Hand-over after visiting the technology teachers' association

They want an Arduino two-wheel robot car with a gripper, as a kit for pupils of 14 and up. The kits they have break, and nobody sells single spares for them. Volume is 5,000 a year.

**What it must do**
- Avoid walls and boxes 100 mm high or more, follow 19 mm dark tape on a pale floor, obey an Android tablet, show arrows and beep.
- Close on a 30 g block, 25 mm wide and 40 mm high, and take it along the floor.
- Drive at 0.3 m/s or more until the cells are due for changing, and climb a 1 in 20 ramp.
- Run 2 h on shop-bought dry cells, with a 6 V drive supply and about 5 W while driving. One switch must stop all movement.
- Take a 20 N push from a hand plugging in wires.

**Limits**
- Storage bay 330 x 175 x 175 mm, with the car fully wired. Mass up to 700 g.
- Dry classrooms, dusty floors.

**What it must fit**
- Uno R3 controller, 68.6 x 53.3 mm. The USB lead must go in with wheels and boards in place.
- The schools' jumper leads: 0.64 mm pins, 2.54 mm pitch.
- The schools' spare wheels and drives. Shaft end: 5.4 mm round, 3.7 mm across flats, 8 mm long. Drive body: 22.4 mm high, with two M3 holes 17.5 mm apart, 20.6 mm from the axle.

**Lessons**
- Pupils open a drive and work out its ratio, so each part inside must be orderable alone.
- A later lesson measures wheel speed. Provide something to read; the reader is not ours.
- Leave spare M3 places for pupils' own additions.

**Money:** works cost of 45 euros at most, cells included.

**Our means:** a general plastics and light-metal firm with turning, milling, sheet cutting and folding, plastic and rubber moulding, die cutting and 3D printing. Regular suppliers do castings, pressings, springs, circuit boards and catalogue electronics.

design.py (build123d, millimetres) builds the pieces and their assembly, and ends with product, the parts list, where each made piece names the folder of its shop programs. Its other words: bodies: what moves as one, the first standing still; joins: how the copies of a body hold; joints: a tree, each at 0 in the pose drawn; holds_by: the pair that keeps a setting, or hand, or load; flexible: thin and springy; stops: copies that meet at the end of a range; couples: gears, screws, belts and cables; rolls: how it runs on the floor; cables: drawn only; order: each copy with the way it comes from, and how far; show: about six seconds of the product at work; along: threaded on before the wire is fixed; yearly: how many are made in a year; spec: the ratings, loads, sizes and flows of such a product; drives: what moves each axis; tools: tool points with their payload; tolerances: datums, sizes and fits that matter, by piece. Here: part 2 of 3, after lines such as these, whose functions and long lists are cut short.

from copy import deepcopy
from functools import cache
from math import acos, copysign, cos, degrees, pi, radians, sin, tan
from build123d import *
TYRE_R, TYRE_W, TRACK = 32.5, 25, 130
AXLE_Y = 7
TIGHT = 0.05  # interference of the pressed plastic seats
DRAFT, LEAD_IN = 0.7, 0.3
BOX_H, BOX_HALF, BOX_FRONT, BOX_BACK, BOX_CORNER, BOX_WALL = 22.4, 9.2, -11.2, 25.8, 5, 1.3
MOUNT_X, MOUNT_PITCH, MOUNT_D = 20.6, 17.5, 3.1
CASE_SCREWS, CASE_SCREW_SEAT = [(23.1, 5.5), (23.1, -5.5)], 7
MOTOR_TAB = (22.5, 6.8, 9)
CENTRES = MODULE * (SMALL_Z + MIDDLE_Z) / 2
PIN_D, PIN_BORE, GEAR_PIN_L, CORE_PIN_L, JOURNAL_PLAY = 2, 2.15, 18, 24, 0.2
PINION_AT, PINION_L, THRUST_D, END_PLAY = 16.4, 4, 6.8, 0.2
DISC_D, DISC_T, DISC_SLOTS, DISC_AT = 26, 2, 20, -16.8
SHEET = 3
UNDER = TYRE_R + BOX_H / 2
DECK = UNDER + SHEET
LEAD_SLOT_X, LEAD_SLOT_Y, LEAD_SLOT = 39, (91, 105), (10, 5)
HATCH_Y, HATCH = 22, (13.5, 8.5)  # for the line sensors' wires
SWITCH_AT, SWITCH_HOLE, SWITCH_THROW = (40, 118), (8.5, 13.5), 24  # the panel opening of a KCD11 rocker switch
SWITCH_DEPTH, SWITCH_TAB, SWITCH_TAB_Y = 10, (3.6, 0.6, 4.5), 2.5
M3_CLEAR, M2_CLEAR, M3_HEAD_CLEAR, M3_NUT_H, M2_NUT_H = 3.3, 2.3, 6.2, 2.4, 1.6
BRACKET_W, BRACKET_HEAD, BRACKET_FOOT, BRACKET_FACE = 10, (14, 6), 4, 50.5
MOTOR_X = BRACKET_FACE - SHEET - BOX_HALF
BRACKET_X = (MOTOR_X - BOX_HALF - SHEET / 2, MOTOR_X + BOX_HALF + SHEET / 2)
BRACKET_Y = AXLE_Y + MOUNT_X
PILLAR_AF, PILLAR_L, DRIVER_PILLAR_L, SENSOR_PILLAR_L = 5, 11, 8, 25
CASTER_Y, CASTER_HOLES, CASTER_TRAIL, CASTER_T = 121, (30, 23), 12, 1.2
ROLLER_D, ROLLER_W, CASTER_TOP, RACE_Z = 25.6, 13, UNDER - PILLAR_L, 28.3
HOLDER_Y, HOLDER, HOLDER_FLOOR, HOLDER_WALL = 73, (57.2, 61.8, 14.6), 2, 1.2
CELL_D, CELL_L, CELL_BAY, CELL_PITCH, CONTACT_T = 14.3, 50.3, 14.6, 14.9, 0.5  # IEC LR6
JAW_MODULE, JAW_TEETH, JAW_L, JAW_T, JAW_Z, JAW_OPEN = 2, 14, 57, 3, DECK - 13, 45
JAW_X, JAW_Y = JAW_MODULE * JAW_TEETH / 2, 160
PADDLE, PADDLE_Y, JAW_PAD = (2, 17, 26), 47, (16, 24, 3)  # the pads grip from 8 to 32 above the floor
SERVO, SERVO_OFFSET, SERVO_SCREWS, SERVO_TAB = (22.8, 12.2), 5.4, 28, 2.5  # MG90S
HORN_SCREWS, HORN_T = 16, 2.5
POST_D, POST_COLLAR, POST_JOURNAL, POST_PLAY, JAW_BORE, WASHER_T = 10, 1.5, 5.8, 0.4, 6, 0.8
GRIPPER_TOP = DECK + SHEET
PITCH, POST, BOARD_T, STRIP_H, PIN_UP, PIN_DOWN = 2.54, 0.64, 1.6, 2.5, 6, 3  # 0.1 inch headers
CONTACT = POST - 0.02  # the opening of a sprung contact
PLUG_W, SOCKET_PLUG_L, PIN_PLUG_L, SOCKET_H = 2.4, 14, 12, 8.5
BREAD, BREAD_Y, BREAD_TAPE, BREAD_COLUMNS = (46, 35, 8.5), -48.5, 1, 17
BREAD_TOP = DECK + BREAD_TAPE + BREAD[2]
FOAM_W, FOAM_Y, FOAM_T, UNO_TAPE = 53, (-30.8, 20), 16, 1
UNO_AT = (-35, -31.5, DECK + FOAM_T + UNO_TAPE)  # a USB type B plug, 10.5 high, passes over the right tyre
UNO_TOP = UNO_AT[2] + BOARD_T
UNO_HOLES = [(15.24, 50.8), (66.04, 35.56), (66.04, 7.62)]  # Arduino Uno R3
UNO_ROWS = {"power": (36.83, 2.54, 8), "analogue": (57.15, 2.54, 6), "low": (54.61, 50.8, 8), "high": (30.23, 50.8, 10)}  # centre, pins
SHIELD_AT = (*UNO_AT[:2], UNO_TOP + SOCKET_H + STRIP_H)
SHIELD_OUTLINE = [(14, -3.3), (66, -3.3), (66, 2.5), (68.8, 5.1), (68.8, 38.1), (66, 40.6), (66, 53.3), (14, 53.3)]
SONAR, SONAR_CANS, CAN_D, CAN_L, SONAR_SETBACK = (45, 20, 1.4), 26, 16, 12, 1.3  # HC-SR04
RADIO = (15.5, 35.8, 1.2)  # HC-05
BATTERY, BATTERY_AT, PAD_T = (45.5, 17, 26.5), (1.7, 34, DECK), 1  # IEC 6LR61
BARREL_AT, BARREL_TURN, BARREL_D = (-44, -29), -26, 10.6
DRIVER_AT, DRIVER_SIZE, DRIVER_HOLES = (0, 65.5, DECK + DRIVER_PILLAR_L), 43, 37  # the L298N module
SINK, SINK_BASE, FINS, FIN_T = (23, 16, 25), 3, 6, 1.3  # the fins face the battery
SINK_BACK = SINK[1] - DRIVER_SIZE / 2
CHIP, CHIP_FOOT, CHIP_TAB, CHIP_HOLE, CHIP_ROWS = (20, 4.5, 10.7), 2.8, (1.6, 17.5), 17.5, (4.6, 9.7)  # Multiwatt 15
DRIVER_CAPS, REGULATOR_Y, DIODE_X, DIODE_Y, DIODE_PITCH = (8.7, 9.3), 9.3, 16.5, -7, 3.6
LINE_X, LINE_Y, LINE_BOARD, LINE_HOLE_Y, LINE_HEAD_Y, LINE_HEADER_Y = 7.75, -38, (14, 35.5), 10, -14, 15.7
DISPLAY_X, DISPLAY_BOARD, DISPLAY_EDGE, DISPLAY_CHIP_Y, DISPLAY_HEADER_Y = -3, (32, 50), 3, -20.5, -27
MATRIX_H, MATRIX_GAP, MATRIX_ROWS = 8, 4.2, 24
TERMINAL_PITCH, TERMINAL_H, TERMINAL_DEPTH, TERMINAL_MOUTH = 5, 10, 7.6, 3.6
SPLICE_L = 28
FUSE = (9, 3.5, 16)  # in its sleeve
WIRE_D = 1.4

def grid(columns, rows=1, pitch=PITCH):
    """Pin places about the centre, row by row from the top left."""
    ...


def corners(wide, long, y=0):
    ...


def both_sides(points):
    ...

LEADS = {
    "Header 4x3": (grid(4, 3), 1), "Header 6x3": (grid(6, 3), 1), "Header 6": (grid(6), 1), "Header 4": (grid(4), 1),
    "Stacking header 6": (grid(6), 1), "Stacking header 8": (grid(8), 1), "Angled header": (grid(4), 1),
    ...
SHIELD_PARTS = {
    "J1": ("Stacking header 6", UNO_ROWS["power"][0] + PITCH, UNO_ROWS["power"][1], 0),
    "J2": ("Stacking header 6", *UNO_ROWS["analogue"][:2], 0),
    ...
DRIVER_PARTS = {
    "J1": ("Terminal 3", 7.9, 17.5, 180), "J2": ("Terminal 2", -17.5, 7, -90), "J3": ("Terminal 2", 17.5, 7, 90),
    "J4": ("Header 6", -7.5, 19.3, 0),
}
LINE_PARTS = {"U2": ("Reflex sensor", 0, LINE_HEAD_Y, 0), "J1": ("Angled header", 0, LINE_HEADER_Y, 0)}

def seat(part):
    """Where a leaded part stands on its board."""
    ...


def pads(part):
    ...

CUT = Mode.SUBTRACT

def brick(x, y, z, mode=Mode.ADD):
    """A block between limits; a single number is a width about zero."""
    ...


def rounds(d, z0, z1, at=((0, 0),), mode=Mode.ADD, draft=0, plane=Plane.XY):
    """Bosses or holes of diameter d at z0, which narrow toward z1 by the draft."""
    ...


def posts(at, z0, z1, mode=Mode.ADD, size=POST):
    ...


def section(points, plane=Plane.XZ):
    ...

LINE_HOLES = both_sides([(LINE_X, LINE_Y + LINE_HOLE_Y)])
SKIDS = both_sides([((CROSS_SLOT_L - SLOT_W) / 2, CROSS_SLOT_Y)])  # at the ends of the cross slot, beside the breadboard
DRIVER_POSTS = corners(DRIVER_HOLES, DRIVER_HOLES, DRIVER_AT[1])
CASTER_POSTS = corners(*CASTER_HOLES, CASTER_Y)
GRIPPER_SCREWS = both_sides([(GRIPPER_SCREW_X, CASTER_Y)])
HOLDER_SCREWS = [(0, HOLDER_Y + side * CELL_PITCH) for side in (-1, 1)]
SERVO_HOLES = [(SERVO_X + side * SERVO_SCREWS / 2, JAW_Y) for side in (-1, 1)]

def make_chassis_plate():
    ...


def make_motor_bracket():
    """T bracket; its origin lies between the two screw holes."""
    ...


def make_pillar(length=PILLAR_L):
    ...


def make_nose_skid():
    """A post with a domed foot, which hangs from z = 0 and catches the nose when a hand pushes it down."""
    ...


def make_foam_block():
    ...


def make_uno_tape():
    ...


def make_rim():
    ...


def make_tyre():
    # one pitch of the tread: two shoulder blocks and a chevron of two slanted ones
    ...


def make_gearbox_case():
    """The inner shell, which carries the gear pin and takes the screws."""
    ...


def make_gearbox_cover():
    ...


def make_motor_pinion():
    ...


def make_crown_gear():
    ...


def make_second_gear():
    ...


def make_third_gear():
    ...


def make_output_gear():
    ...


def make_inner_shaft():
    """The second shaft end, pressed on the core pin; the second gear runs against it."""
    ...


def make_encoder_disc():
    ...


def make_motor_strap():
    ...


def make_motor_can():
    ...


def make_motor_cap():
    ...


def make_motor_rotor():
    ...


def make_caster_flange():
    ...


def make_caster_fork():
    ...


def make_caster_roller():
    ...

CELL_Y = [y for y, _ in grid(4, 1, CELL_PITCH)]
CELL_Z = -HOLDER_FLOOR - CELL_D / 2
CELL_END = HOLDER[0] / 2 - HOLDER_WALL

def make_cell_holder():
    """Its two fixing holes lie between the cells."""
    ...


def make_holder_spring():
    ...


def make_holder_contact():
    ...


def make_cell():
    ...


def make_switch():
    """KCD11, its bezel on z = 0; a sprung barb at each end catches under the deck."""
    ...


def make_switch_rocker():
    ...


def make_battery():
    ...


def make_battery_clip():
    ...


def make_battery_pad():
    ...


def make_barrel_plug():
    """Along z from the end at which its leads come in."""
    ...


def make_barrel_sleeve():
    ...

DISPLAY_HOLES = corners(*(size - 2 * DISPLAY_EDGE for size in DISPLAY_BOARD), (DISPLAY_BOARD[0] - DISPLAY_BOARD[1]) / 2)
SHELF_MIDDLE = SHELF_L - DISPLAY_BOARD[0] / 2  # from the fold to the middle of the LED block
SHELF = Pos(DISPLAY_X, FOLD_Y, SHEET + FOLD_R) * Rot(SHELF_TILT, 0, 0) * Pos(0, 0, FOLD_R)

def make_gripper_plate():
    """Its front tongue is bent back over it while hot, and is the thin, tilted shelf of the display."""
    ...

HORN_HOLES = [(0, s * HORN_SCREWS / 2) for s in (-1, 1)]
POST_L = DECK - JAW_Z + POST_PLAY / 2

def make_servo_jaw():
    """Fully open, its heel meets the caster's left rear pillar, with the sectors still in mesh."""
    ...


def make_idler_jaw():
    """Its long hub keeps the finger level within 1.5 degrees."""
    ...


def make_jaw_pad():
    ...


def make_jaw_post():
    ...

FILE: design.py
# The servo stands head down: its shaft on the z axis, the underside of its tabs on z = 0
def make_servo_case():
    with BuildPart() as case:
        with Locations((SERVO_OFFSET, 0)):
            brick(*SERVO, (-4, 18.5))
            fillet(case.edges().filter_by(Axis.Z), 0.8)
            brick(32.4, SERVO[1], (0, SERVO_TAB))
        rounds(11.8, -8, -4)
        rounds(5.6, -8, -4, [(6.2, 0)])
        rounds(M2_CLEAR, 0, SERVO_TAB, [(JAW_X - x, 0) for x, _ in SERVO_HOLES], CUT)
        rounds(4.9, -8, -2, mode=CUT)
    return case.part


HORN_FACE = JAW_Z + JAW_T - GRIPPER_TOP
SPLINE_D, SPLINE_END = 4.8, HORN_FACE + 1.2


def make_servo_shaft():
    with BuildPart() as shaft:
        rounds(SPLINE_D, SPLINE_END, -2.1)
        rounds(2, SPLINE_END, SPLINE_END + 6, mode=CUT)  # M2
    return shaft.part


def make_servo_horn():
    face = HORN_FACE
    with BuildPart() as horn:
        with BuildSketch(Plane.XY.offset(face)):
            SlotCenterToCenter(HORN_SCREWS + 2, 5.5, rotation=90)
        extrude(amount=HORN_T)
        rounds(7, face, -8.3)
        rounds(SPLINE_D - TIGHT, SPLINE_END, -8.3, mode=CUT)
        rounds(M2_CLEAR, face, SPLINE_END, mode=CUT)
        rounds(M2_CLEAR, face, face + HORN_T, HORN_HOLES, CUT)  # two of its holes, drilled out
    return horn.part


# ---------------------------------------------------------------- boards that are made, and their leaded parts

def board(outline, holes, parts):
    with BuildPart() as pcb:
        with BuildSketch():
            Polygon(*outline, align=None)
        extrude(amount=BOARD_T)
        rounds(3.2, 0, BOARD_T, holes, CUT)
        for part in parts.values():
            rounds(LEADS[part[0]][1], 0, BOARD_T, pads(part), CUT)
    return pcb.part


def rectangle(wide, long):
    a, b, c, d = corners(wide, long)
    return [a, b, d, c]


SHIELD_BOARD = (SHIELD_OUTLINE, UNO_HOLES[1:], SHIELD_PARTS)
LINE_SENSOR_BOARD = (rectangle(*LINE_BOARD), [(0, LINE_HOLE_Y)], LINE_PARTS)


def make_shield_board():
    return board(*SHIELD_BOARD)


def make_line_sensor_board():
    return board(*LINE_SENSOR_BOARD)


def make_header(name):
    """The moulded strip; its pins are pieces of their own."""
    pins = LEADS[name][0]
    with BuildPart() as header:
        brick(2 * pins[-1][0] + 2.5, 2 * pins[0][1] + 2.5, (0, STRIP_H))
        posts(pins, 0, STRIP_H, CUT, CONTACT)
    return header.part


def make_header_pin():
    with BuildPart() as pin:
        posts([(0, 0)], -PIN_DOWN, STRIP_H + PIN_UP)
    return pin.part


def make_stacking_header(count):
    with BuildPart() as header:
        brick(count * PITCH, 2.5, (0, STRIP_H))
        posts(grid(count), -PIN_DOWN, STRIP_H + PIN_UP)
    return header.part


def make_box_header(name):
    pins = LEADS[name][0]
    long = 2 * pins[-1][0] + 10.1
    with BuildPart() as header:
        brick(long, 8.9, (0, 9))
        brick(long - 2.2, 6.5, (STRIP_H, 9), CUT)
        brick(4.2, (-5, 0), (STRIP_H, 9), CUT)  # key slot
        posts(pins, -PIN_DOWN, STRIP_H + PIN_UP)
    return header.part


def make_socket(count, tails=0):
    with BuildPart() as socket:
        brick(count * PITCH, 2.5, (0, SOCKET_H))
        posts(grid(count), SOCKET_H - PIN_UP - 0.5, SOCKET_H, CUT, CONTACT)
        if tails:
            posts(grid(count), -tails, 0)
    return socket.part


def make_power_jumper():
    with BuildPart() as jumper:
        brick(2 * PITCH, 2.5, (0, STRIP_H + PIN_UP))
        brick(3, 1.2, (STRIP_H + PIN_UP - 1.2, STRIP_H + PIN_UP), CUT)
        posts(grid(2), -PIN_DOWN, 0)
    return jumper.part


def make_terminal(name):
    """Screw terminal with its mouths toward -y."""
    pins, half = LEADS[name][0], TERMINAL_DEPTH / 2
    with BuildPart() as terminal:
        extrude(section([(-half, 0), (half, 0), (half, 6.5), (half - 1.2, TERMINAL_H), (1.2 - half, TERMINAL_H), (-half, 6.5)], Plane.YZ),
                amount=len(pins) * TERMINAL_PITCH / 2, both=True)
        for x, _ in pins:
            brick((x - 1.7, x + 1.7), (-half, 2), (TERMINAL_MOUTH - 2, TERMINAL_MOUTH + 2), CUT)
            brick((x - 0.7, x + 0.7), (-half, 1 - half), (0, TERMINAL_MOUTH), CUT)  # notch in the sill
        side = len(pins) * TERMINAL_PITCH / 2
        brick((side, side + 0.5), (2, 3), (0, 6.5))  # tongue and groove that join one block to the next
        brick((-side, 0.5 - side), (2, 3), (0, 6.5), CUT)
        rounds(2.5, TERMINAL_MOUTH + 2, TERMINAL_H, pins, CUT)
        rounds(3.8, TERMINAL_H - 2.8, TERMINAL_H - 1, pins, CUT)
        rounds(3.4, TERMINAL_H - 1, TERMINAL_H, pins, CUT)  # keeps the screw captive
        rounds(1, -PIN_DOWN - 0.5, 0, pins)
    return terminal.part


def make_terminal_screw():
    with BuildPart() as screw:
        rounds(3.8, TERMINAL_H - 2.8, TERMINAL_H - 1)
        rounds(2.5, TERMINAL_MOUTH + 0.9, TERMINAL_H - 2.8)
        brick(4, 0.6, (TERMINAL_H - 1.7, TERMINAL_H), CUT)
    return screw.part


def make_reset_button():
    with BuildPart() as button:
        brick(6, 6, (0, 3.6))
        rounds(3.5, 3.6, 5)
        rounds(0.9, 3.6, 3.9, corners(4.4, 4.4))
        posts(LEADS["Reset button"][0], -PIN_DOWN, 2, size=0.6)
    return button.part


def make_reflex_sensor():
    """TCRT5000 on long leads."""
    with BuildPart() as sensor:
        brick(10.2, 5.8, (3.5, 8.6))
        chamfer(sensor.edges().filter_by(Axis.Z), 0.8)
        for x in (-2.75, 2.75):
            brick((x - 1.7, x + 1.7), 4, (7.6, 8.6), CUT)
        for x, y in corners(2.8, 5.8):  # reliefs beside the clips
            brick((x - 0.6, x + 0.6), (y - 0.7, y + 0.7), (3.5, 6.8), CUT)
        rounds(3, 7.6, 9, [(-2.75, 0), (2.75, 0)], draft=20)
        brick(0.9, 5, (8.6, 10))  # screen between emitter and receiver
        for y in ((-2.9, -2.1), (2.1, 2.9)):  # stand-off clips
            brick(1.6, y, (0, 3.5))
        posts(LEADS["Reflex sensor"][0], -PIN_DOWN, 3.5, size=0.5)
    return sensor.part


def make_angled_header(count=4, tails=PIN_DOWN):
    with BuildPart() as header:
        brick(count * PITCH, (1.4, 1.4 + STRIP_H), (0, 2.5))
        brick(count * PITCH, (POST, 1.4), (0, 0.8))
        posts(grid(count), -tails, 1.25)
        for x, _ in grid(count):
            brick((x - POST / 2, x + POST / 2), (-POST / 2, 1.4 + STRIP_H + PIN_UP), (1.25 - POST / 2, 1.25 + POST / 2))
    return header.part


# ---------------------------------------------------------------- bought modules

def make_uno_board():
    with BuildPart() as pcb:
        extrude(section([(0, 0), (66, 0), (66, 2.5), (68.6, 5.1), (68.6, 37.8), (66, 40.4), (66, 51.8), (64.5, 53.3), (0, 53.3)], Plane.XY), amount=BOARD_T)
        rounds(3.2, 0, BOARD_T, [(13.97, 2.54), *UNO_HOLES], CUT)
        rounds(1.9, 0, -2.5, [(7.4, 3), (4.4, 7.6), (3.7, 32.1), (3.7, 44.1)], draft=10)  # soldered legs of the jack and the USB socket
    return pcb.part


def make_uno_jack():
    with BuildPart() as jack:
        brick((-3, 0.5), 9, (0, 11))
        brick((0.5, 11), 9, (0, 6.5))
        rounds(8.4, 0.5, 11, [(0, 6.5)], plane=Plane.YZ)
        rounds(6.3, -3, 7, [(0, 6.5)], CUT, plane=Plane.YZ)
        rounds(2, -1.5, 7, [(0, 6.5)], plane=Plane.YZ)
        brick((6.5, 8.7), (-4.9, -4.5), (0, 4))
    return jack.part


def make_uno_usb():
    with BuildPart() as usb:
        brick((-6.5, 9.8), 12, (0, 10.6))
        fillet(usb.edges().filter_by(Axis.X), 0.6)
        extrude(section([(-4.2, 1.7), (4.2, 1.7), (4.2, 7.9), (2.8, 9.5), (-2.8, 9.5), (-4.2, 7.9)], Plane.YZ.offset(-6.5)), amount=9, dir=(1, 0, 0), mode=CUT)  # USB type B
        brick((-5.8, 2.5), 5.4, (4, 7.1))
        # the pressed shell: on each side the seam of its face, the dovetailed seam of its lid and the lap of its back
        with BuildSketch(Plane.XZ) as seams:
            with BuildLine():
                Polyline((-5.8, 9.6), (-4, 9.6), (-2.6, 7.8), (2.2, 7.8), (3.6, 9.6), (5.8, 9.6))
                for x in (-5.8, 5.8):
                    Line((x, 0.8), (x, 9.6))
            trace(line_width=0.3)
        for y in (-5.8, 5.8):
            extrude(Pos(0, y) * seams.sketch, amount=0.3, dir=(0, y, 0), mode=CUT)
    return usb.part


def make_uno_capacitor():
    with BuildPart() as capacitor:
        rounds(6.3, 1, 5.6)
        fillet(capacitor.edges().sort_by(Axis.Z)[-1], 0.5)
        brick(6.4, 6.4, (0, 1))
    return capacitor.part


def make_chip(long, wide, high):
    with BuildPart() as chip:
        brick(long, wide, (0, high))
        chamfer(chip.faces().sort_by(Axis.Z)[-1].edges(), 0.3)
    return chip.part


# The L298N motor driver module: origin under the middle of its board
DRIVER_CORNERS = corners(DRIVER_HOLES, DRIVER_HOLES)
CHIP_LEGS = [(x, SINK_BACK + CHIP_ROWS[k % 2 == 0]) for k, (x, _) in enumerate(grid(15, 1, PITCH / 2))]
DIODES = both_sides([(DIODE_X, DIODE_Y + y) for y, _ in grid(4, 1, DIODE_PITCH)])


def make_driver_board():
    return board(rectangle(DRIVER_SIZE, DRIVER_SIZE), DRIVER_CORNERS, DRIVER_PARTS)


def make_driver_heat_sink():
    """A black anodised profile that stands on end, flush with the board's front edge."""
    wide, deep, high = SINK
    pitch = (wide - FIN_T) / (FINS - 1)
    with BuildPart() as sink:
        with BuildSketch(Plane.XY.offset(BOARD_T)):
            with Locations((0, SINK_BACK - deep / 2)):
                RectangleRounded(wide, deep, 0.4)
            with Locations(*[(x, SINK_BACK - SINK_BASE) for x, _ in grid(FINS - 1, 1, pitch)]):
                RectangleRounded(pitch - FIN_T, deep, 1, align=(Align.CENTER, Align.MAX), mode=CUT)
        extrude(amount=high)
        rounds(3, -SINK_BACK, SINK_BASE + 2 - SINK_BACK, [(0, BOARD_T + CHIP_HOLE)], CUT, plane=Plane.XZ)  # M3
    return sink.part


def make_driver_chip():
    wide, thick, high = CHIP
    with BuildPart() as chip:
        brick(wide, (SINK_BACK + CHIP_TAB[0], SINK_BACK + thick), (BOARD_T + CHIP_FOOT, BOARD_T + CHIP_FOOT + high))
        chamfer(chip.faces().sort_by(Axis.Y)[-1].edges(), 0.3)
    return chip.part


def make_driver_chip_tab():
    """The chip's metal back, and its fifteen legs in two rows."""
    thick, high = CHIP_TAB
    foot = BOARD_T + CHIP_FOOT
    with BuildPart() as metal:
        brick(CHIP[0], (SINK_BACK, SINK_BACK + thick), (foot, foot + high))
        chamfer(metal.edges().filter_by(Axis.Y).group_by(Axis.Z)[-1], 2.5)
        rounds(3.7, -SINK_BACK - thick, -SINK_BACK, [(0, BOARD_T + CHIP_HOLE)], CUT, plane=Plane.XZ)
        brick(CHIP[0] - 1, (SINK_BACK, SINK_BACK + thick + 0.5), (foot - 0.5, foot))
        for x, y in CHIP_LEGS:
            brick((x - POST / 2, x + POST / 2), (SINK_BACK + thick, y + POST / 2), (foot - 0.5, foot))
        posts(CHIP_LEGS, BOARD_T, foot)
    return metal.part


def make_driver_capacitor():
    with BuildPart() as capacitor:
        rounds(8, 1, 10)
        fillet(capacitor.edges().sort_by(Axis.Z)[-1], 0.6)
        brick(8.3, 8.3, (0, 1))
    return capacitor.part


def make_driver_header():
    """Six inputs; ahead of each enable stands the pin of its jumper, which is pulled."""
    spare = both_sides([(grid(6)[-1][0], PITCH)])
    with BuildPart() as header:
        add(make_stacking_header(6))
        posts([(x, -y) for x, y in spare], 0, STRIP_H, size=PITCH + 0.1)
        posts([(x, -y) for x, y in spare], 0, STRIP_H + PIN_UP)
    return header.part


def make_crystal():
    with BuildPart() as crystal:
        with BuildSketch():
            SlotOverall(10.2, 3.8)
        extrude(amount=3.5)
        fillet(crystal.faces().sort_by(Axis.Z)[-1].edges(), 0.5)
        with BuildSketch():
            SlotOverall(11.2, 4.7)
        extrude(amount=0.6)
    return crystal.part


def hole(column, row):
    """A point of the breadboard: columns from the middle; rows 1 to 5 behind the channel, -1 to -5 ahead of it."""
    return column * PITCH, BREAD_Y + (row + (0.5 if row > 0 else -0.5)) * PITCH


def make_breadboard():
    wide, long, high = BREAD
    points = [(x, y - BREAD_Y) for row in range(-5, 6) if row for x, y in (hole(c - BREAD_COLUMNS // 2, row) for c in range(BREAD_COLUMNS))]
    with BuildPart() as body:
        brick(wide, long, (0, high))
        fillet(body.edges().filter_by(Axis.Z), 0.8)
        brick(wide - 8, 2.6, (high - 2, high), CUT)
        for s in (-1, 1):  # dovetail pockets that join one board to the next
            with Locations((0, s * long / 2)):
                brick(4, 2.4, (0, 5.5), CUT)
            with Locations((s * wide / 2, 0)):
                brick(2.4, 4, (0, 5.5), CUT)
        rounds(1.2, long / 2, long / 2 - 0.2, both_sides([(10.5, high - 2)]), CUT, 30, Plane.XZ)  # gate marks
        posts(points, high - PIN_UP - 0.5, high, CUT, CONTACT)
    return body.part


def make_breadboard_tape():
    with BuildPart() as tape:
        brick(*BREAD[:2], (0, BREAD_TAPE))
        fillet(tape.edges().filter_by(Axis.Z), 0.8)
    return tape.part


# Modules that stand in the breadboard: pins on y = 0, going down from z = 0, the board ahead of them
def make_module_header(count):
    with BuildPart() as header:
        brick(count * PITCH, 2 * SONAR_SETBACK, (0, STRIP_H))
        posts(grid(count), -PIN_UP, STRIP_H + 1.5)
    return header.part


def make_sonar_board():
    wide, high, thick = SONAR
    with BuildPart() as pcb:
        brick(wide, (-SONAR_SETBACK - thick, -SONAR_SETBACK), (0, high))
        rounds(2, 0, 4, corners(wide - 3.6, high - 3.6, high / 2), CUT, plane=Plane.XZ)
        for x in (-14, 0, 14):  # amplifier, controller and driver on its back
            brick((x - 2, x + 2), (-SONAR_SETBACK, 0.2), (7, 16))
        rounds(1.6, SONAR_SETBACK + thick, SONAR_SETBACK + thick + 0.9, [(x, 2) for x, _ in grid(4)], draft=30, plane=Plane.XZ)
    return pcb.part


def make_sonar_can():
    with BuildPart() as can:
        rounds(CAN_D, 0, CAN_L)
        fillet(can.edges().sort_by(Axis.Z)[-1], 0.6)
        rounds(CAN_D - 3, 2, CAN_L, mode=CUT)
        rounds(7.5, CAN_L - 4, 2, draft=12)  # the resonator's cone
    return can.part


def make_sonar_mesh():
    """The black liner with its gauze."""
    bore = CAN_D - 3
    with BuildPart() as mesh:
        with BuildSketch(Plane.XY.offset(CAN_L - 1)):
            Circle(bore / 2)
            with Locations(*[p for p in grid(11, 11, 1) if p[0] ** 2 + p[1] ** 2 < 5.4 ** 2]):
                Rectangle(0.65, 0.65, mode=CUT)
        extrude(amount=0.3)
        revolve(section([(2.8, 2), (bore / 2, 2), (bore / 2, CAN_L - 0.3), (bore / 2 - 0.3, CAN_L - 0.3), (bore / 2 - 0.3, 2.4), (2.8, 2.4)]), Axis.Z)
    return mesh.part


def make_radio_board():
    wide, high, thick = RADIO
    with BuildPart() as pcb:
        brick(wide, (-SONAR_SETBACK - thick, -SONAR_SETBACK), (0, high))
        brick(13, (-SONAR_SETBACK, 0.7), (high - 28, high - 1))  # the radio itself, on its carrier
    return pcb.part


def make_radio_sleeve():
    wide, high, thick = RADIO
    with BuildPart() as film:
        with BuildSketch(Plane.XY.offset(5)):
            with Locations((0, (0.7 - SONAR_SETBACK - thick) / 2)):
                RectangleRounded(wide + 0.6, SONAR_SETBACK + thick + 1.3, 0.5)
                Rectangle(wide, SONAR_SETBACK + thick + 0.7, mode=CUT)
        extrude(amount=high - 7)
    return film.part


def make_buzzer():
    with BuildPart() as buzzer:
        rounds(12, 0, 9)
        fillet(buzzer.edges().sort_by(Axis.Z)[-1], 0.6)
        rounds(2.2, 7, 9, mode=CUT)
        posts(grid(2, 1, 3 * PITCH), -PIN_UP, 0)
    return buzzer.part


# The display: origin under the middle of its LED block
MATRIX_PINS = both_sides([(MATRIX_ROWS / 2, y) for y, _ in grid(8)])
DISPLAY_PINS = [(x, DISPLAY_HEADER_Y) for x, _ in grid(5)]
SOCKET_STAND, SOCKET_PIN_D, SOCKET_PIN_TIGHT = 2.2, 1.4, 0.02  # the turned pins show between the board and their strips


def make_display_board():
    wide, long = DISPLAY_BOARD
    with BuildPart() as pcb:
        brick(wide, (wide / 2 - long, wide / 2), (0, BOARD_T))
        rounds(2.4, 0, BOARD_T, DISPLAY_HOLES, CUT)
        posts(DISPLAY_PINS, 0, BOARD_T, CUT, CONTACT)
    return pcb.part


def make_display_socket():
    """One of the two strips that take the LED block's pins."""
    with BuildPart() as strip:
        brick(2.5, 8 * PITCH, (BOARD_T + SOCKET_STAND, BOARD_T + MATRIX_GAP))
        rounds(SOCKET_PIN_D - SOCKET_PIN_TIGHT, BOARD_T, BOARD_T + MATRIX_GAP, grid(1, 8), CUT)
    return strip.part


def make_display_socket_pin():
    with BuildPart() as pin:
        rounds(1.7, BOARD_T, BOARD_T + SOCKET_STAND)
        rounds(SOCKET_PIN_D, BOARD_T + SOCKET_STAND, BOARD_T + MATRIX_GAP)
        posts([(0, 0)], BOARD_T + 0.6, BOARD_T + MATRIX_GAP, CUT, CONTACT)
    return pin.part


def make_display_chip():
    """The MAX7219, DIP 24, in its socket."""
    with BuildPart() as chip:
        brick(12 * PITCH, 8.4, (0, 2.5))
        brick(12 * PITCH, 6.4, (2.5, 5.5))
        chamfer(chip.faces().sort_by(Axis.Z)[-1].edges(), 0.3)
        posts([(x, y) for x, _ in grid(12) for y in (-3.4, 3.4)], 2.5, 4.2, size=1)
    return chip.part


def make_display_header():
    return make_angled_header(5, BOARD_T)


def make_display_block():
    foot = BOARD_T + MATRIX_GAP
    with BuildPart() as block:
        brick(DISPLAY_BOARD[0], DISPLAY_BOARD[0], (foot, foot + MATRIX_H))
        rounds(3, foot + MATRIX_H - 0.4, foot + MATRIX_H, grid(8, 8, 4), CUT)
        posts(MATRIX_PINS, BOARD_T + 1, foot)
    return block.part


def make_socket_plug():
    with BuildPart() as plug:
        brick(PLUG_W, PLUG_W, (0, SOCKET_PLUG_L))
        posts([(0, 0)], 0, PIN_UP + 0.5, CUT, CONTACT)
        brick((PLUG_W / 2 - 0.3, PLUG_W), 1.3, (5, 8), CUT)  # latch window
    return plug.part


def make_pin_plug():
    with BuildPart() as plug:
        brick(PLUG_W, PLUG_W, (0, PIN_PLUG_L))
        posts([(0, 0)], -PIN_UP, 0)
        brick((PLUG_W / 2 - 0.3, PLUG_W), 1.3, (4, 7), CUT)
    return plug.part


def make_splice(ways):
    """A plug in its socket, along z."""
    with BuildPart() as pair:
        brick(ways * PITCH, 2.5, SPLICE_L)
    return pair.part


def make_fuse():
    """A self-resetting fuse in its sleeve, along z."""
    with BuildPart() as fuse:
        brick(*FUSE)
        fillet(fuse.edges().filter_by(Axis.Z), 1)
    return fuse.part


def make_splice_tape(ways):
    with BuildPart() as tape:
        with BuildSketch():
            RectangleRounded(ways * PITCH + 0.8, 3.3, 0.6)
            Rectangle(ways * PITCH, 2.5, mode=CUT)
        extrude(amount=SPLICE_L / 2 - 3, both=True)
    return tape.part


# ---------------------------------------------------------------- standard fasteners

def make_screw(d, length, head_d, head_h, point=0):
    """Pan head with a cross recess; a tapping screw has a point."""
    with BuildPart() as screw:
        rounds(head_d, 0, head_h)
        fillet(screw.edges().sort_by(Axis.Z)[-1], head_h / 2)
        rounds(d, point - length, 0)
        if point:
            rounds(d, point - length, -length, draft=26)
        for size in ((head_d / 2, d / 5), (d / 5, head_d / 2)):
            brick(*size, (head_h / 2, head_h), CUT)
    return screw.part


def make_button_screw(length):
    with BuildPart() as screw:
        revolve(section([(0, 1.65), (1.15, 1.65), (2.6, 0.66), (2.85, 0.25), (2.85, 0), (1.5, 0), (1.5, -length), (0, -length)]), Axis.Z)
        with BuildSketch(Plane.XY.offset(1.65)):
            RegularPolygon(1, 6, major_radius=False)
        extrude(amount=-1.1, mode=CUT)
    return screw.part


def make_nut(d, flats, high, collar=0):
    """A lock nut has a collar with the nylon ring."""
    with BuildPart() as nut:
        with BuildSketch():
            RegularPolygon(flats / 2, 6, major_radius=False)
        extrude(amount=high)
        if collar:
            rounds(flats - 0.3, high, high + collar, draft=14)
        rounds(d, 0, high + collar, mode=CUT)
    return nut.part


def make_washer():
    with BuildPart() as washer:
        rounds(9, 0, WASHER_T)
        rounds(3.2, 0, WASHER_T, mode=CUT)
    return washer.part


def make_dowel(length):
    with BuildPart() as pin:
        rounds(PIN_D, 0, length)
        chamfer(pin.edges().filter_by(GeomType.CIRCLE), LEAD_IN)
    return pin.part


# ---------------------------------------------------------------- places

def facing(at, way, across=None):
    return Plane(at, x_dir=across, z_dir=way).location


SIDES = (-1, 1)  # right, left
UP, DOWN, FLIP = (0, 0, 1), (0, 0, -1), Rot(180, 0, 0)
GEARBOXES = [facing((s * MOTOR_X, AXLE_Y, TYRE_R), (s, 0, 0), (0, 1, 0)) for s in SIDES]
WHEELS = [box * Pos(0, 0, TRACK / 2 - MOTOR_X) for box in GEARBOXES]
MOTORS = [box * facing((BOX_BACK + 0.1, 0, 0), (-1, 0, 0), (0, -1, 0)) for box in GEARBOXES]
SPINDLES = [box * Pos(CENTRES, 0) for box in GEARBOXES]
MOUNTS = [(s, TYRE_R + t * MOUNT_PITCH / 2) for s in SIDES for t in SIDES]
HOLDER_BACK = UNDER - M3_NUT_H  # a nut on each screw spaces the holder off the deck; it rests on the heads of the driver's screws
CASTER, HOLDER_AT, SWITCH = Pos(0, CASTER_Y), Pos(0, HOLDER_Y, HOLDER_BACK), Pos(*SWITCH_AT, DECK)
CELLS = [HOLDER_AT * facing((-s * CELL_END, y, CELL_Z), (s, 0, 0)) for y, s in zip(CELL_Y, (1, -1, 1, -1))]
SPRING_L = 2 * CELL_END - CELL_L - CONTACT_T
UNO, SHIELD, DRIVER = Pos(UNO_AT[:2] + (UNO_TOP,)), Pos(SHIELD_AT), Pos(DRIVER_AT)
LINE_SENSORS = [Pos(s * LINE_X, LINE_Y, UNDER - SENSOR_PILLAR_L) * Rot(0, 180, 0) for s in SIDES]
SONAR_AT, RADIO_AT, BUZZER_AT = (Pos(*hole(*at), BREAD_TOP) for at in ((0.5, -5), (5.5, 1), (-6.5, 1)))
SONAR_FACE = SONAR_AT * Pos(0, -SONAR_SETBACK - SONAR[2], SONAR[1] / 2) * Rot(90, 0, 0)
CANS = [SONAR_FACE * Pos(s * SONAR_CANS / 2, 0) for s in SIDES]
DISPLAY = Pos(0, 0, DECK) * SHELF * Pos(0, SHELF_MIDDLE, SHEET + M2_NUT_H)  # a nut on each screw spaces it off the shelf
DISPLAY_HEADER = DISPLAY * Pos(0, DISPLAY_HEADER_Y, BOARD_T) * Rot(0, 0, 180)
DRIVER_TOP = DRIVER * Pos(0, 0, BOARD_T)
DRIVER_SEATS = {ref: DRIVER * seat(part) for ref, part in DRIVER_PARTS.items()}
BLOCK = Pos(BATTERY_AT) * Pos(0, 0, PAD_T)
BARREL = Pos(*BARREL_AT, DECK + BARREL_D / 2) * Rot(0, 0, BARREL_TURN) * Rot(-90, 0, 0)
SERVO_AT = Pos(JAW_X, JAW_Y, GRIPPER_TOP) * Rot(0, 0, 180)
JAW_PADS = [Pos(s * JAW_PAD[2], JAW_Y + PADDLE_Y, JAW_Z) * Rot(0, -s * DRAFT, 0) * facing((0, 0, -PADDLE[2] / 2 - 0.5), (-s, 0, 0), (0, 1, 0)) for s in SIDES[::-1]]
SERVO_SPLICE = Pos(-52, 34, 127.5) * Rot(0, 0, 45) * Rot(-115, 0, 0) * Rot(0, 0, 72)
DISPLAY_SPLICE = Pos(-44, 47, 140) * Rot(0, 0, 31) * Rot(-108, 0, 0) * Rot(0, 0, 45)
CELL_FUSE, BLOCK_FUSE = facing((38, 86, 31), (0, 1, 0), (1, 0, 0)), facing((-38, 34, 67.7), (-1, 0, 0), (0, 1, 0))
CARDS = [(SHIELD, SHIELD_PARTS), *[(at, LINE_PARTS) for at in LINE_SENSORS]]


def seats(name):
    return [at * seat(part) for at, parts in CARDS for part in parts.values() if part[0] == name]


HEADERS = {f"{name}-{n}": [at * Pos(pin) for pin in LEADS[name][0]] for name in LEADS if name.startswith("Header") for n, at in enumerate(seats(name), 1)}
HEADER_PINS = [(strip, at) for strip, places in HEADERS.items() for at in places]
TERMINAL_SCREWS = [at * Pos(pin) for at in seats("Terminal 2") for pin in LEADS["Terminal 2"][0]]
DRIVER_TERMINAL_SCREWS = [DRIVER_SEATS[ref] * Pos(pin) for ref, (name, *_) in DRIVER_PARTS.items() if name.startswith("Terminal") for pin in LEADS[name][0]]

# ---------------------------------------------------------------- wiring
# Each jumper's plug is noted with the piece that it is pushed on.
DIGITAL = ["AREF", "GND", *[f"D{n}" for n in range(13, -1, -1)]]
socket_plugs, pin_plugs = [], []


def end(at, high=0):
    """Where a wire leaves a plug or a face, and its heading there."""
    return (at * Pos(0, 0, high)).position, Plane(at).z_dir


def socket_plug(at, host):
    socket_plugs.append((at, host))
    return end(at, SOCKET_PLUG_L)


def header_plug(strip, k):
    first = [name for name, _ in HEADER_PINS].index(strip)
    return socket_plug(HEADERS[strip][k] * Pos(0, 0, STRIP_H), f"Header pin-{first + k + 1}")


def shield(pin, row):
    """The pin of that column in the ground (G), 5 V (V) or signal (S) row."""
    block, column = divmod(DIGITAL.index(pin), 4) if pin in DIGITAL else (None, int(pin[1]))
    strip, wide = ("Header 6x3-1", 6) if block is None else (f"Header 4x3-{block + 1}", 4)
    return header_plug(strip, "GVS".index(row) * wide + column)


def bread(column, row):
    pin_plugs.append(at := Pos(*hole(column, row), BREAD_TOP) * Rot(0, 0, -90))
    return end(at, PIN_PLUG_L)


def angled_pin(header, x):
    return header * Pos(x, 1.4 + STRIP_H, 1.25) * Rot(-90, 0, 0)


def display_pin(k):
    return socket_plug(angled_pin(DISPLAY_HEADER, -grid(5)[k][0]), "Display header-1")


def line_pin(side, k):
    return socket_plug(angled_pin(LINE_SENSORS[side] * seat(LINE_PARTS["J1"]), grid(4)[k][0]), f"Angled header-{side + 1}")


def driver_pin(k):
    return socket_plug(DRIVER_SEATS["J4"] * Pos(*grid(6)[k], STRIP_H), "Driver header-1")


def terminal(ref, k, aside=0):
    return end(DRIVER_SEATS[ref] * Pos(LEADS[DRIVER_PARTS[ref][0]][0][k][0] + aside, 0, TERMINAL_MOUTH) * Rot(90, 0, 0))


def splice(at, side, across):
    return end(at * Pos(across * PITCH, 0) * Rot(0 if side > 0 else 180, 0, 0), SPLICE_L / 2)


def fuse_end(at, side):
    return end(at * Rot(0 if side > 0 else 180, 0, 0), FUSE[2] / 2)


def switch_tab(k, way):
    return (SWITCH * Pos(0, SIDES[k] * SWITCH_TAB_Y, 1 - SWITCH_DEPTH - SWITCH_TAB[2])).position, way

def holder_lead(k):
    return (HOLDER[0] / 2, HOLDER_Y + 27 - 3 * k, HOLDER_BACK + CELL_Z), (1, 0, 0)


def tab(side, k):
    return (MOTORS[side] * Pos(SIDES[k] * MOTOR_TAB[1], MOTOR_TAB[2] - 0.3, -MOTOR_TAB[0] - 1)).position, Vector(0, 1, 0)


COLOURS = {"red": "#c8202c", "black": "#1b1b1d", "orange": "#f0803c", "yellow": "#e8c428", "green": "#12996e",
           "blue": "#1c56a0", "purple": "#5f3ca8", "white": "#dcdade", "brown": "#7a5a56"}


def wire(colour, start, finish, *way, d=WIRE_D):
    """A wire from one end to another, which passes each point of its way in a smooth curve."""
    points = [Vector(start[0]), *map(Vector, way), Vector(finish[0])]
    headings = [((b - a).normalized() + (c - b).normalized()) for a, b, c in zip(points, points[1:], points[2:])]
    headings = [Vector(start[1]), *headings, -Vector(finish[1])]
    return {"d": d, "finish": COLOURS[colour] + " plastic", "through": [["frame", list(p), list(h.normalized())] for p, h in zip(points, headings)]}


def line_wire(colour, side, k, pin, row, x, rise):
    """From a line sensor under the deck, up through the hatch and over to the shield."""
    finish = shield(pin, row)
    return wire(colour, line_pin(side, k), finish, (x, 14, 31), (x, HATCH_Y + 1.5, 42), (x, HATCH_Y + 1.6, 60), (x, HATCH_Y + 1.8, 80),
                (x - 3, 25, 103 + rise), (x - 4, 10, 114 + rise), (finish[0].X - 1, finish[0].Y + 5, 107 + rise))


def display_wire(colour, start, k, *way):
    """Down behind the driver's plugs, and round into the plug that lies on the display's header."""
    finish = display_pin(k)
    x, y, z = finish[0]
    cable = wire(colour, start, finish, *way, (x, y - 4.4, z + 14), (x, y - 4.4, z + 4.2))
    cable["through"][-2][2] = [0, 0, -1]
    return cable


def motor_wire(colour, side, k):
    """From a motor's upper or lower tab, round the edge of the deck behind the tyre, to the driver."""
    s, low = SIDES[side], k == side
    way = [(50, 63 + 3 * low, 40 - 11 * low), (54 + low, 66 + 3 * low, 46 - 3 * low), (52, 66 + 3 * low, 52), (43, 66 + 4 * low, 55), (31, 69 + 5 * low, 59)]
    return wire(colour, tab(side, k), terminal(("J2", "J3")[side], k), *[(s * x, y, z) for x, y, z in way])


# Supply rails
#   6 V, 0.6 A driving, 2.1 A with wheels and servo stalled: four AA cells -> fuse (2.5 A) -> power switch (3 A) -> driver J1
#               -> the L298N's bridges (2 A each, with catch diodes and a thermal cut-out; they lose 2 V, 2.6 W at most into the heat sink) -> J2, J3 -> the two motors
#   5 V from the cells, 0.9 A at most: driver J1 -> red wire -> the V pin of D0 -> the shield's 2 A step-down converter -> the V pins of D1 to D3
#               -> orange wire -> the breadboard's right front strip -> servo (0.7 A stalled) and display (0.15 A)
#               -> red wire -> driver J1 -> the L298N's logic (36 mA); the module's own regulator needs 7 V, so its jumper is pulled
#   9 V, 0.15 A: block battery -> snap clip -> fuse (0.5 A) -> barrel plug -> Uno. The plug is the controller's switch, and lies pulled out on the deck.
#   5 V from the Uno's regulator (0.5 W lost): Uno 50 mA -> the shield's other V pins -> range sensor 15 mA, radio 40 mA, line sensors 2 x 20 mA
#   The black wire from the shield to driver J1 joins the grounds.
# Stop: the power switch on the rear deck cuts both motors and the servo, and leaves no drain on the cells
# Run time: the block gives 0.3 Ah down to 6.6 V, 2 h; the cells give 0.9 Ah at 0.45 A down to the L298N's 4.8 V, 2 h with the wheels turning two thirds of the time.
# Signals: D0, D1 radio (the shield divides D1 down to the radio's 3.3 V); D2 to D7 driver (speeds on D5, D6); D8, D9 range sensor; D10 buzzer; D11 servo; D12, D13, A2 display; A0, A1 line sensors
CLIP_TOP = (BLOCK * Pos(-BATTERY[0] / 2 - 2.3, 0, BATTERY[2] - 0.3)).position
CLIP_FACE = (BLOCK * Pos(-BATTERY[0] / 2 - 4.3, 0, 20)).position
SERVO_LEAD = (SERVO_AT * Pos(SERVO_OFFSET - SERVO[0] / 2, 0, 9)).position
SERVO_SLACK = [(-36, 77, 61), (-25, 87, 56), (-27, 95, 52), (-36, 91, 50), (-46, 82, 50), (-54, 89, 51), (-51, 105, 53), (-43, 132, 55), (-24, 162, 58), (0, 172, 59), (24, 172, 59), (30, 166, 59)]
cables = [
    # 6 V to the shield's converter; its 5 V back to the driver's logic, and on to the strip
    wire("red", terminal("J1", 0, -0.75), shield("D0", "V"), (16, 91, 61), (22, 90, 66), (25, 76, 73), (24, 52, 79), (25, 26, 92), (26, 12, 105), (26.5, 4, 103)),
    wire("red", shield("D2", "V"), terminal("J1", 2), (21.5, 4, 103), (21, 12, 105), (20, 26, 92), (17, 52, 79), (14, 76, 75), (10, 88, 73), (6, 91, 65)),
    wire("orange", bread(-8, -5), shield("D1", "V"), (-16, -64, 88), (5, -76, 113), (33, -59, 122), (46, -34, 123), (43, -8, 119), (32, 1, 107)),
    wire("green", bread(-8, -4), splice(SERVO_SPLICE, -1, 0), (-14, -60, 88), (3, -56, 110), (16, -37, 116), (7, -21, 109), (-11, -11, 113), (-30, 7, 132)),
    display_wire("purple", bread(-8, -2), 4, (-27, -48, 91), (-25, -22, 111), (-20, 14, 115), (-9, 52, 104), (0, 77, 93)),
    # range sensor
    wire("white", bread(-1, -3), shield("AREF", "V"), (1, -60, 91), (-5, -69, 109), (-29, -59, 123), (-41, -32, 132), (-32, -5, 124), (-20, 1, 107)),
    wire("purple", bread(0, -2), shield("D8", "S"), (-3, -58, 91), (-13, -67, 118), (-20, -48, 140), (-16, -16, 141), (-4, 0, 116)),
    wire("white", bread(1, -2), shield("D9", "S"), (6, -62, 91), (1, -63, 120), (-8, -46, 141), (-14, -18, 145), (-6, -3, 117)),
    wire("brown", bread(2, -3), shield("D10", "G"), (8, -63, 93), (2, -67, 119), (-15, -53, 138), (-19, -19, 140), (-7, 1, 117)),
    # buzzer
    wire("green", bread(-8, 4), shield("D10", "S"), (-15, -37, 87), (-5, -28, 104), (0, -15, 112), (-1, -3, 106)),
    wire("blue", bread(-5, 4), shield("D7", "G"), (-7, -38, 86), (3, -30, 104), (8, -15, 114), (8, 1, 107)),
    # radio: supply, ground, its transmit pin to D0, its receive pin to D1
    wire("red", bread(4, 4), shield("D5", "V"), (11, -37, 88), (13, -28, 103), (14, -14, 110), (13, -1, 105)),
    wire("brown", bread(5, 4), shield("D4", "G"), (13, -37, 88), (15, -28, 103), (16, -13, 110), (16, 1, 105)),
    wire("orange", bread(6, 4), shield("D0", "S"), (15, -37, 90), (17, -31, 106), (22, -19, 113), (26.5, -4, 106)),
    wire("yellow", bread(7, 4), shield("D1", "S"), (21, -37, 90), (21, -32, 104), (21, -18, 110), (23.5, -4, 104)),
    # motor driver: ENB, IN4, IN3, IN2, IN1, ENA
    *[wire(colour, shield(pin, "S"), driver_pin(k), (9 + 1.8 * k, 8, 117), (2 + 1.6 * k, 25, 138), (-22 + 1.6 * k, 54, 148), (-40 + 2.2 * k, 76, 133), (-33 + 2.8 * k, 85, 103), (-17 + 2.8 * k, 85, 83))
      for k, (colour, pin) in enumerate((("white", "D6"), ("green", "D7"), ("white", "D4"), ("orange", "D3"), ("yellow", "D2"), ("blue", "D5")))],
    wire("black", shield("D1", "G"), terminal("J1", 1, 0.75), (26, 14, 112), (28, 52, 126), (31, 88, 108), (25, 97, 80), (13, 92, 66)),
    # servo
    wire("orange", shield("D11", "S"), splice(SERVO_SPLICE, -1, -1), (-3, 4, 112), (-9, 14, 131), (-25, 18, 139)),
    wire("brown", shield("GND", "G"), splice(SERVO_SPLICE, -1, 1), (-14, 5, 112), (-15, 12, 130), (-27, 15, 137)),
    *[wire(colour, splice(SERVO_SPLICE, 1, k), (SERVO_LEAD - Vector(0, 0, 1.2 * k), (1, 0, 0)), (-66 + k, 50, 103 - k / 2), (-54 + k, 62, 77 - k),
           *[(x, y, z - 1.2 * k) for x, y, z in SERVO_SLACK], d=1.2) for k, colour in ((-1, "orange"), (0, "red"), (1, "brown"))],
    # display
    wire("green", shield("AREF", "G"), splice(DISPLAY_SPLICE, -1, 0), (-12, 7, 114), (-8, 18, 136), (-20, 25, 148)),
    display_wire("yellow", splice(DISPLAY_SPLICE, 1, 0), 3, (-53, 68, 127), (-36, 72, 119), (-9, 84, 108)),
    display_wire("purple", shield("D12", "S"), 2, (-10, 10, 117), (-14, 34, 146), (-16, 64, 147), (-4, 88, 116)),
    display_wire("brown", shield("A2", "S"), 1, (-3, -7, 120), (-7, 30, 152), (2, 74, 138), (1, 92, 108)),
    display_wire("white", shield("D13", "S"), 0, (-12, 9, 117), (-16, 32, 145), (-16, 66, 145), (-4, 93, 116)),
    # line sensors
    line_wire("red", 0, 0, "A0", "V", -1, 2), line_wire("black", 0, 1, "A0", "G", -3, 0), line_wire("yellow", 0, 3, "A0", "S", -5, -1),
    line_wire("red", 1, 0, "A1", "V", 5, 1), line_wire("black", 1, 1, "A1", "G", 3, 3), line_wire("orange", 1, 3, "A1", "S", 1, -2),
    # motors
    *[motor_wire(colour, n, k) for n in (0, 1) for k, colour in enumerate(("red", "black"))],
    # cells, power switch and block battery
    wire("red", holder_lead(10), fuse_end(CELL_FUSE, -1), (35, 72, 31.6)),
    wire("red", fuse_end(CELL_FUSE, 1), switch_tab(0, (0, -1, 0)), (39, 108, 32.5)),
    wire("red", switch_tab(1, (1, 0, 0)), terminal("J1", 0, 0.75), (47.5, 115, 33), (45, 106, 35), (LEAD_SLOT_X + 2, LEAD_SLOT_Y[1], UNDER + 1),
         (LEAD_SLOT_X, LEAD_SLOT_Y[1], 55), (29, 100, 63), (18, 94, 62.5)),
    wire("black", holder_lead(1), terminal("J1", 1, -0.75), (35.5, 100, 36), (LEAD_SLOT_X - 2, LEAD_SLOT_Y[1] - 0.5, UNDER + 1),
         (LEAD_SLOT_X - 3, LEAD_SLOT_Y[1], 55), (26, 101, 64), (14, 95, 63)),
    wire("red", (CLIP_FACE, (-1, 0, 0)), fuse_end(BLOCK_FUSE, -1), (-27.7, 34, 67.7), d=1.7),
    wire("red", fuse_end(BLOCK_FUSE, 1), (end(BARREL)[0], (-0.8, -0.6, 0.15)), (-51, 18, 77.5), (-58, -4, 78), (-65, -22, 72), (-57, -35, 61), d=1.7),
    wire("black", (CLIP_TOP + Vector(0, 1, 0), (-0.5, -0.3, 0.8)), (end(BARREL)[0] - Vector(0, 0, 1.2), (-0.8, -0.6, 0.15)), (-37, 16, 80), (-54, -4, 82), (-62, -22, 75), (-56, -33, 61), d=1.7),
]

if __name__ == "__main__":
    bracket, pillar, rim, tyre = make_motor_bracket(), make_pillar(), make_rim(), make_tyre()
    case, cover, strap, disc = make_gearbox_case(), make_gearbox_cover(), make_motor_strap(), make_encoder_disc()
    pinion, crown, second, third = make_motor_pinion(), make_crown_gear(), make_second_gear(), make_third_gear()
    output, inner = make_output_gear(), make_inner_shaft()
    can, cap, rotor = make_motor_can(), make_motor_cap(), make_motor_rotor()
    gear_pin, core_pin = make_dowel(GEAR_PIN_L), make_dowel(CORE_PIN_L)
    m3 = {length: make_screw(3, length, 5.6, 2.4) for length in (6, 8, 10)}
    case_screw, button, m2 = make_screw(1.7, 12, 3.2, 1.4, 1.4), {length: make_button_screw(length) for length in (12, 30)}, make_screw(2, 8, 4, 1.6)
    m3_nut, lock_nut, m2_nut = make_nut(3, 5.5, M3_NUT_H), make_nut(3, 5.5, M3_NUT_H, collar=1.6), make_nut(2, 4, M2_NUT_H)
    cell, spring, contact, jaw_pad = make_cell(), make_holder_spring(), make_holder_contact(), make_jaw_pad()
    line_board, reflex, angled = make_line_sensor_board(), make_reflex_sensor(), make_angled_header()
    header, header_pin = {name: make_header(name) for name in LEADS if name.startswith("Header")}, make_header_pin()
    stacking_6, stacking_8 = make_stacking_header(6), make_stacking_header(8)
    terminal_2, terminal_screw = make_terminal("Terminal 2"), make_terminal_screw()
    driver_pillar, sensor_pillar, driver_capacitor, diode = make_pillar(DRIVER_PILLAR_L), make_pillar(SENSOR_PILLAR_L), make_driver_capacitor(), make_chip(4.3, 2.6, 2.2)
    display_socket, socket_pin = make_display_socket(), make_display_socket_pin()
    skid, fuse = make_nose_skid(), make_fuse()
    socket_8, capacitor, crystal = make_socket(8), make_uno_capacitor(), make_crystal()
    sonar_can, mesh, female, male = make_sonar_can(), make_sonar_mesh(), make_socket_plug(), make_pin_plug()

    assembly = Compound(children=[
        Pos(0, 0, UNDER) * make_chassis_plate(),  # Chassis plate-1
        *[facing((s * x - SHEET / 2, BRACKET_Y, TYRE_R), (1, 0, 0), (0, 1, 0)) * bracket for s in SIDES for x in BRACKET_X],  # Motor bracket
        *[facing((s * BRACKET_FACE, BRACKET_Y, z), (s, 0, 0)) * button[30] for s, z in MOUNTS],  # Motor screw
        *[facing((s * (BRACKET_X[0] - SHEET / 2), BRACKET_Y, z), (-s, 0, 0), (0, 1, 0)) * lock_nut for s, z in MOUNTS],  # Motor nut
        *[at * FLIP * case for at in GEARBOXES],  # Gearbox case
        *[at * cover for at in GEARBOXES],  # Gearbox cover
        *[at * Pos(x, y, CASE_SCREW_SEAT) * case_screw for at in GEARBOXES for x, y in CASE_SCREWS],  # Gearbox screw
        *[at * strap for at in GEARBOXES],  # Motor strap
        *[at * can for at in MOTORS],  # Motor can
        *[at * cap for at in MOTORS],  # Motor end cap
        *[at * rotor for at in MOTORS],  # Motor rotor
        *[at * facing((PINION_AT, 0, 0), (1, 0, 0), DOWN) * pinion for at in GEARBOXES],  # Motor pinion
        *[at * Pos(0, 0, BOX_WALL - BOX_HALF) * gear_pin for at in SPINDLES],  # Gear pin
        *[at * crown for at in SPINDLES],  # Crown gear
        *[at * second for at in GEARBOXES],  # Second gear
        *[at * third for at in SPINDLES],  # Third gear
        *[at * output for at in GEARBOXES],  # Output gear
        *[at * Pos(0, 0, -CORE_PIN_L / 2) * core_pin for at in GEARBOXES],  # Core pin
        *[at * FLIP * inner for at in GEARBOXES],  # Inner shaft
        *[at * Pos(0, 0, DISC_AT) * disc for at in GEARBOXES],  # Encoder disc
        *[at * rim for at in WHEELS],  # Rim
        *[at * tyre for at in WHEELS],  # Tyre
        *[Pos(x, y, UNDER - PILLAR_L) * pillar for x, y in CASTER_POSTS],  # Pillar
        *[Pos(x, y, UNDER - SENSOR_PILLAR_L) * sensor_pillar for x, y in LINE_HOLES],  # Sensor pillar
        *[Pos(x, y, UNDER) * skid for x, y in SKIDS],  # Nose skid
        *[Pos(x, y, DECK) * driver_pillar for x, y in DRIVER_POSTS],  # Driver pillar
        CASTER * make_caster_flange(),  # Caster flange-1
        CASTER * make_caster_fork(),  # Caster fork-1
        CASTER * Pos(0, CASTER_TRAIL, ROLLER_D / 2) * Rot(0, 90, 0) * make_caster_roller(),  # Caster roller-1
        *[Pos(x, y, CASTER_TOP - CASTER_T) * FLIP * m3[6] for x, y in CASTER_POSTS],  # Caster screw
        *[Pos(x, y, DECK) * m3[8] for x, y in CASTER_POSTS],  # Tail screw
        *[Pos(x, y, UNDER) * FLIP * m3[6] for x, y in DRIVER_POSTS],  # Driver screw
        HOLDER_AT * make_cell_holder(),  # Cell holder-1
        *[at * spring for at in CELLS],  # Holder spring
        *[at * Pos(0, 0, SPRING_L + CELL_L) * contact for at in CELLS],  # Holder contact
        *[at * Pos(0, 0, SPRING_L) * cell for at in CELLS],  # AA cell
        *[Pos(x, y, HOLDER_BACK - HOLDER_FLOOR) * FLIP * button[12] for x, y in HOLDER_SCREWS],  # Holder screw
        *[Pos(x, y, z) * m3_nut for z in (HOLDER_BACK, DECK) for x, y in HOLDER_SCREWS],  # Holder nut
        SWITCH * make_switch(),  # Power switch-1
        SWITCH * Rot(-SWITCH_THROW / 2, 0, 0) * make_switch_rocker(),  # Power switch rocker-1
        Pos(BATTERY_AT) * make_battery_pad(),  # Battery pad-1
        BLOCK * make_battery(),  # Block battery-1
        BLOCK * make_battery_clip(),  # Battery clip-1
        BARREL * make_barrel_plug(),  # Barrel plug-1
        BARREL * make_barrel_sleeve(),  # Barrel plug sleeve-1
        Pos(0, 0, DECK) * make_gripper_plate(),  # Gripper plate-1
        *[Pos(x, y, GRIPPER_TOP) * m3[10] for x, y in GRIPPER_SCREWS],  # Gripper screw
        *[Pos(x, y, UNDER) * FLIP * m3_nut for x, y in GRIPPER_SCREWS],  # Gripper nut
        SERVO_AT * make_servo_case(),  # Servo case-1
        SERVO_AT * make_servo_shaft(),  # Servo shaft-1
        SERVO_AT * make_servo_horn(),  # Servo horn-1
        SERVO_AT * Pos(0, 0, HORN_FACE) * FLIP * make_screw(2, 5, 4, 1.6),  # Spline screw-1
        *[Pos(x, y, GRIPPER_TOP + SERVO_TAB) * m2 for x, y in SERVO_HOLES],  # Servo screw
        *[Pos(x, y, DECK) * FLIP * m2_nut for x, y in SERVO_HOLES],  # Servo nut
        Pos(JAW_X, JAW_Y, JAW_Z) * make_servo_jaw(),  # Servo jaw-1
        *[Pos(x + JAW_X, y + JAW_Y, JAW_Z) * FLIP * m2 for x, y in HORN_HOLES],  # Horn screw
        *[Pos(x + JAW_X, y + JAW_Y, JAW_Z + JAW_T + HORN_T) * m2_nut for x, y in HORN_HOLES],  # Horn nut
        Pos(-JAW_X, JAW_Y, JAW_Z) * make_idler_jaw(),  # Idler jaw-1
        *[at * jaw_pad for at in JAW_PADS],  # Jaw pad
        Pos(-JAW_X, JAW_Y, DECK - POST_L) * make_jaw_post(),  # Jaw post-1
        Pos(-JAW_X, JAW_Y, DECK - POST_L) * FLIP * make_washer(),  # Jaw washer-1
        Pos(-JAW_X, JAW_Y, DECK - POST_L - WASHER_T) * FLIP * m3[6],  # Jaw screw-1
        *[Pos(x, y, z) * m3[8] for x, y, z in [(*at, DECK) for at in LINE_HOLES] + [(-JAW_X, JAW_Y, GRIPPER_TOP)] + [(*at, DECK) for at in SKIDS]],  # Deck screw
        *[at * line_board for at in LINE_SENSORS],  # Line sensor board
        *[at * reflex for at in seats("Reflex sensor")],  # Reflex sensor
        *[at * angled for at in seats("Angled header")],  # Angled header
        *[at * Pos(0, LINE_HOLE_Y, BOARD_T) * m3[6] for at in LINE_SENSORS],  # Board screw
        DRIVER * make_driver_board(),  # Driver board-1
        DRIVER * make_driver_heat_sink(),  # Driver heat sink-1
        DRIVER * make_driver_chip(),  # Driver chip-1
        DRIVER * make_driver_chip_tab(),  # Driver chip tab-1
        DRIVER_TOP * facing((0, SINK_BACK + CHIP_TAB[0], CHIP_HOLE), (0, 1, 0)) * m3[6],  # Driver chip screw-1
        *[DRIVER_TOP * Pos(at) * driver_capacitor for at in both_sides([DRIVER_CAPS])],  # Driver capacitor
        DRIVER_TOP * Pos(0, REGULATOR_Y) * make_chip(6.5, 7, 2.3),  # Driver regulator-1
        *[DRIVER_TOP * Pos(at) * diode for at in DIODES],  # Driver diode
        *[DRIVER_SEATS[ref] * terminal_2 for ref in ("J2", "J3")],  # Driver motor terminal
        DRIVER_SEATS["J1"] * make_terminal("Terminal 3"),  # Driver supply terminal-1
        *[at * terminal_screw for at in DRIVER_TERMINAL_SCREWS],  # Driver terminal screw
        DRIVER_SEATS["J4"] * make_driver_header(),  # Driver header-1
        *[DRIVER_TOP * Pos(at) * m3[6] for at in DRIVER_CORNERS],  # Board screw
        Pos(0, 0, DECK) * make_foam_block(),  # Foam block-1
        Pos(0, 0, DECK + FOAM_T) * make_uno_tape(),  # Uno tape-1
        Pos(UNO_AT) * make_uno_board(),  # Uno board-1
        UNO * Pos(0, 7.62) * make_uno_jack(),  # Uno power jack-1
        UNO * Pos(0, 38.1) * make_uno_usb(),  # Uno USB socket-1
        *[UNO * Pos(UNO_ROWS[row][:2]) * socket_8 for row in ("power", "low")],  # Uno socket 8
        UNO * Pos(UNO_ROWS["analogue"][:2]) * make_socket(6),  # Uno socket 6-1
        UNO * Pos(UNO_ROWS["high"][:2]) * make_socket(10),  # Uno socket 10-1
        *[UNO * Pos(x, 7.8) * capacitor for x in (17, 24.2)],  # Uno capacitor
        UNO * Pos(46.5, 16.5) * make_chip(35.5, 9.5, 6.5),  # Uno processor-1
        UNO * Pos(7.5, 18) * make_chip(6.5, 6.5, 1.7),  # Uno regulator-1
        UNO * Pos(19, 26) * crystal,  # Uno crystal-1
        SHIELD * make_shield_board(),  # Shield board-1
        *[at * stacking_6 for at in seats("Stacking header 6")],  # Stacking header 6
        *[at * stacking_8 for at in seats("Stacking header 8")],  # Stacking header 8
        *[at * header["Header 4x3"] for at in seats("Header 4x3")],  # Header 4x3
        *[at * header["Header 6x3"] for at in seats("Header 6x3")],  # Header 6x3
        *[at * header["Header 6"] for at in seats("Header 6")],  # Header 6
        *[at * header["Header 4"] for at in seats("Header 4")],  # Header 4
        *[at * header_pin for _, at in HEADER_PINS],  # Header pin
        *[at * make_box_header("Box header 14") for at in seats("Box header 14")],  # Box header 14
        *[at * make_box_header("Box header 6") for at in seats("Box header 6")],  # Box header 6
        *[at * make_socket(6, PIN_DOWN) for at in seats("Radio socket")],  # Radio socket
        *[at * make_power_jumper() for at in seats("Power jumper")],  # Power jumper
        *[at * make_reset_button() for at in seats("Reset button")],  # Reset button
        SHIELD * Pos(38.5, 8.5, BOARD_T) * make_chip(5, 4, 1.6),  # Shield converter-1
        SHIELD * Pos(47, 8.5, BOARD_T) * make_chip(6, 6, 3),  # Shield choke-1
        *[at * terminal_2 for at in seats("Terminal 2")],  # Terminal 2
        *[at * terminal_screw for at in TERMINAL_SCREWS],  # Terminal screw
        Pos(0, BREAD_Y, DECK) * make_breadboard_tape(),  # Breadboard tape-1
        Pos(0, BREAD_Y, DECK + BREAD_TAPE) * make_breadboard(),  # Breadboard-1
        SONAR_AT * make_sonar_board(),  # Range sensor board-1
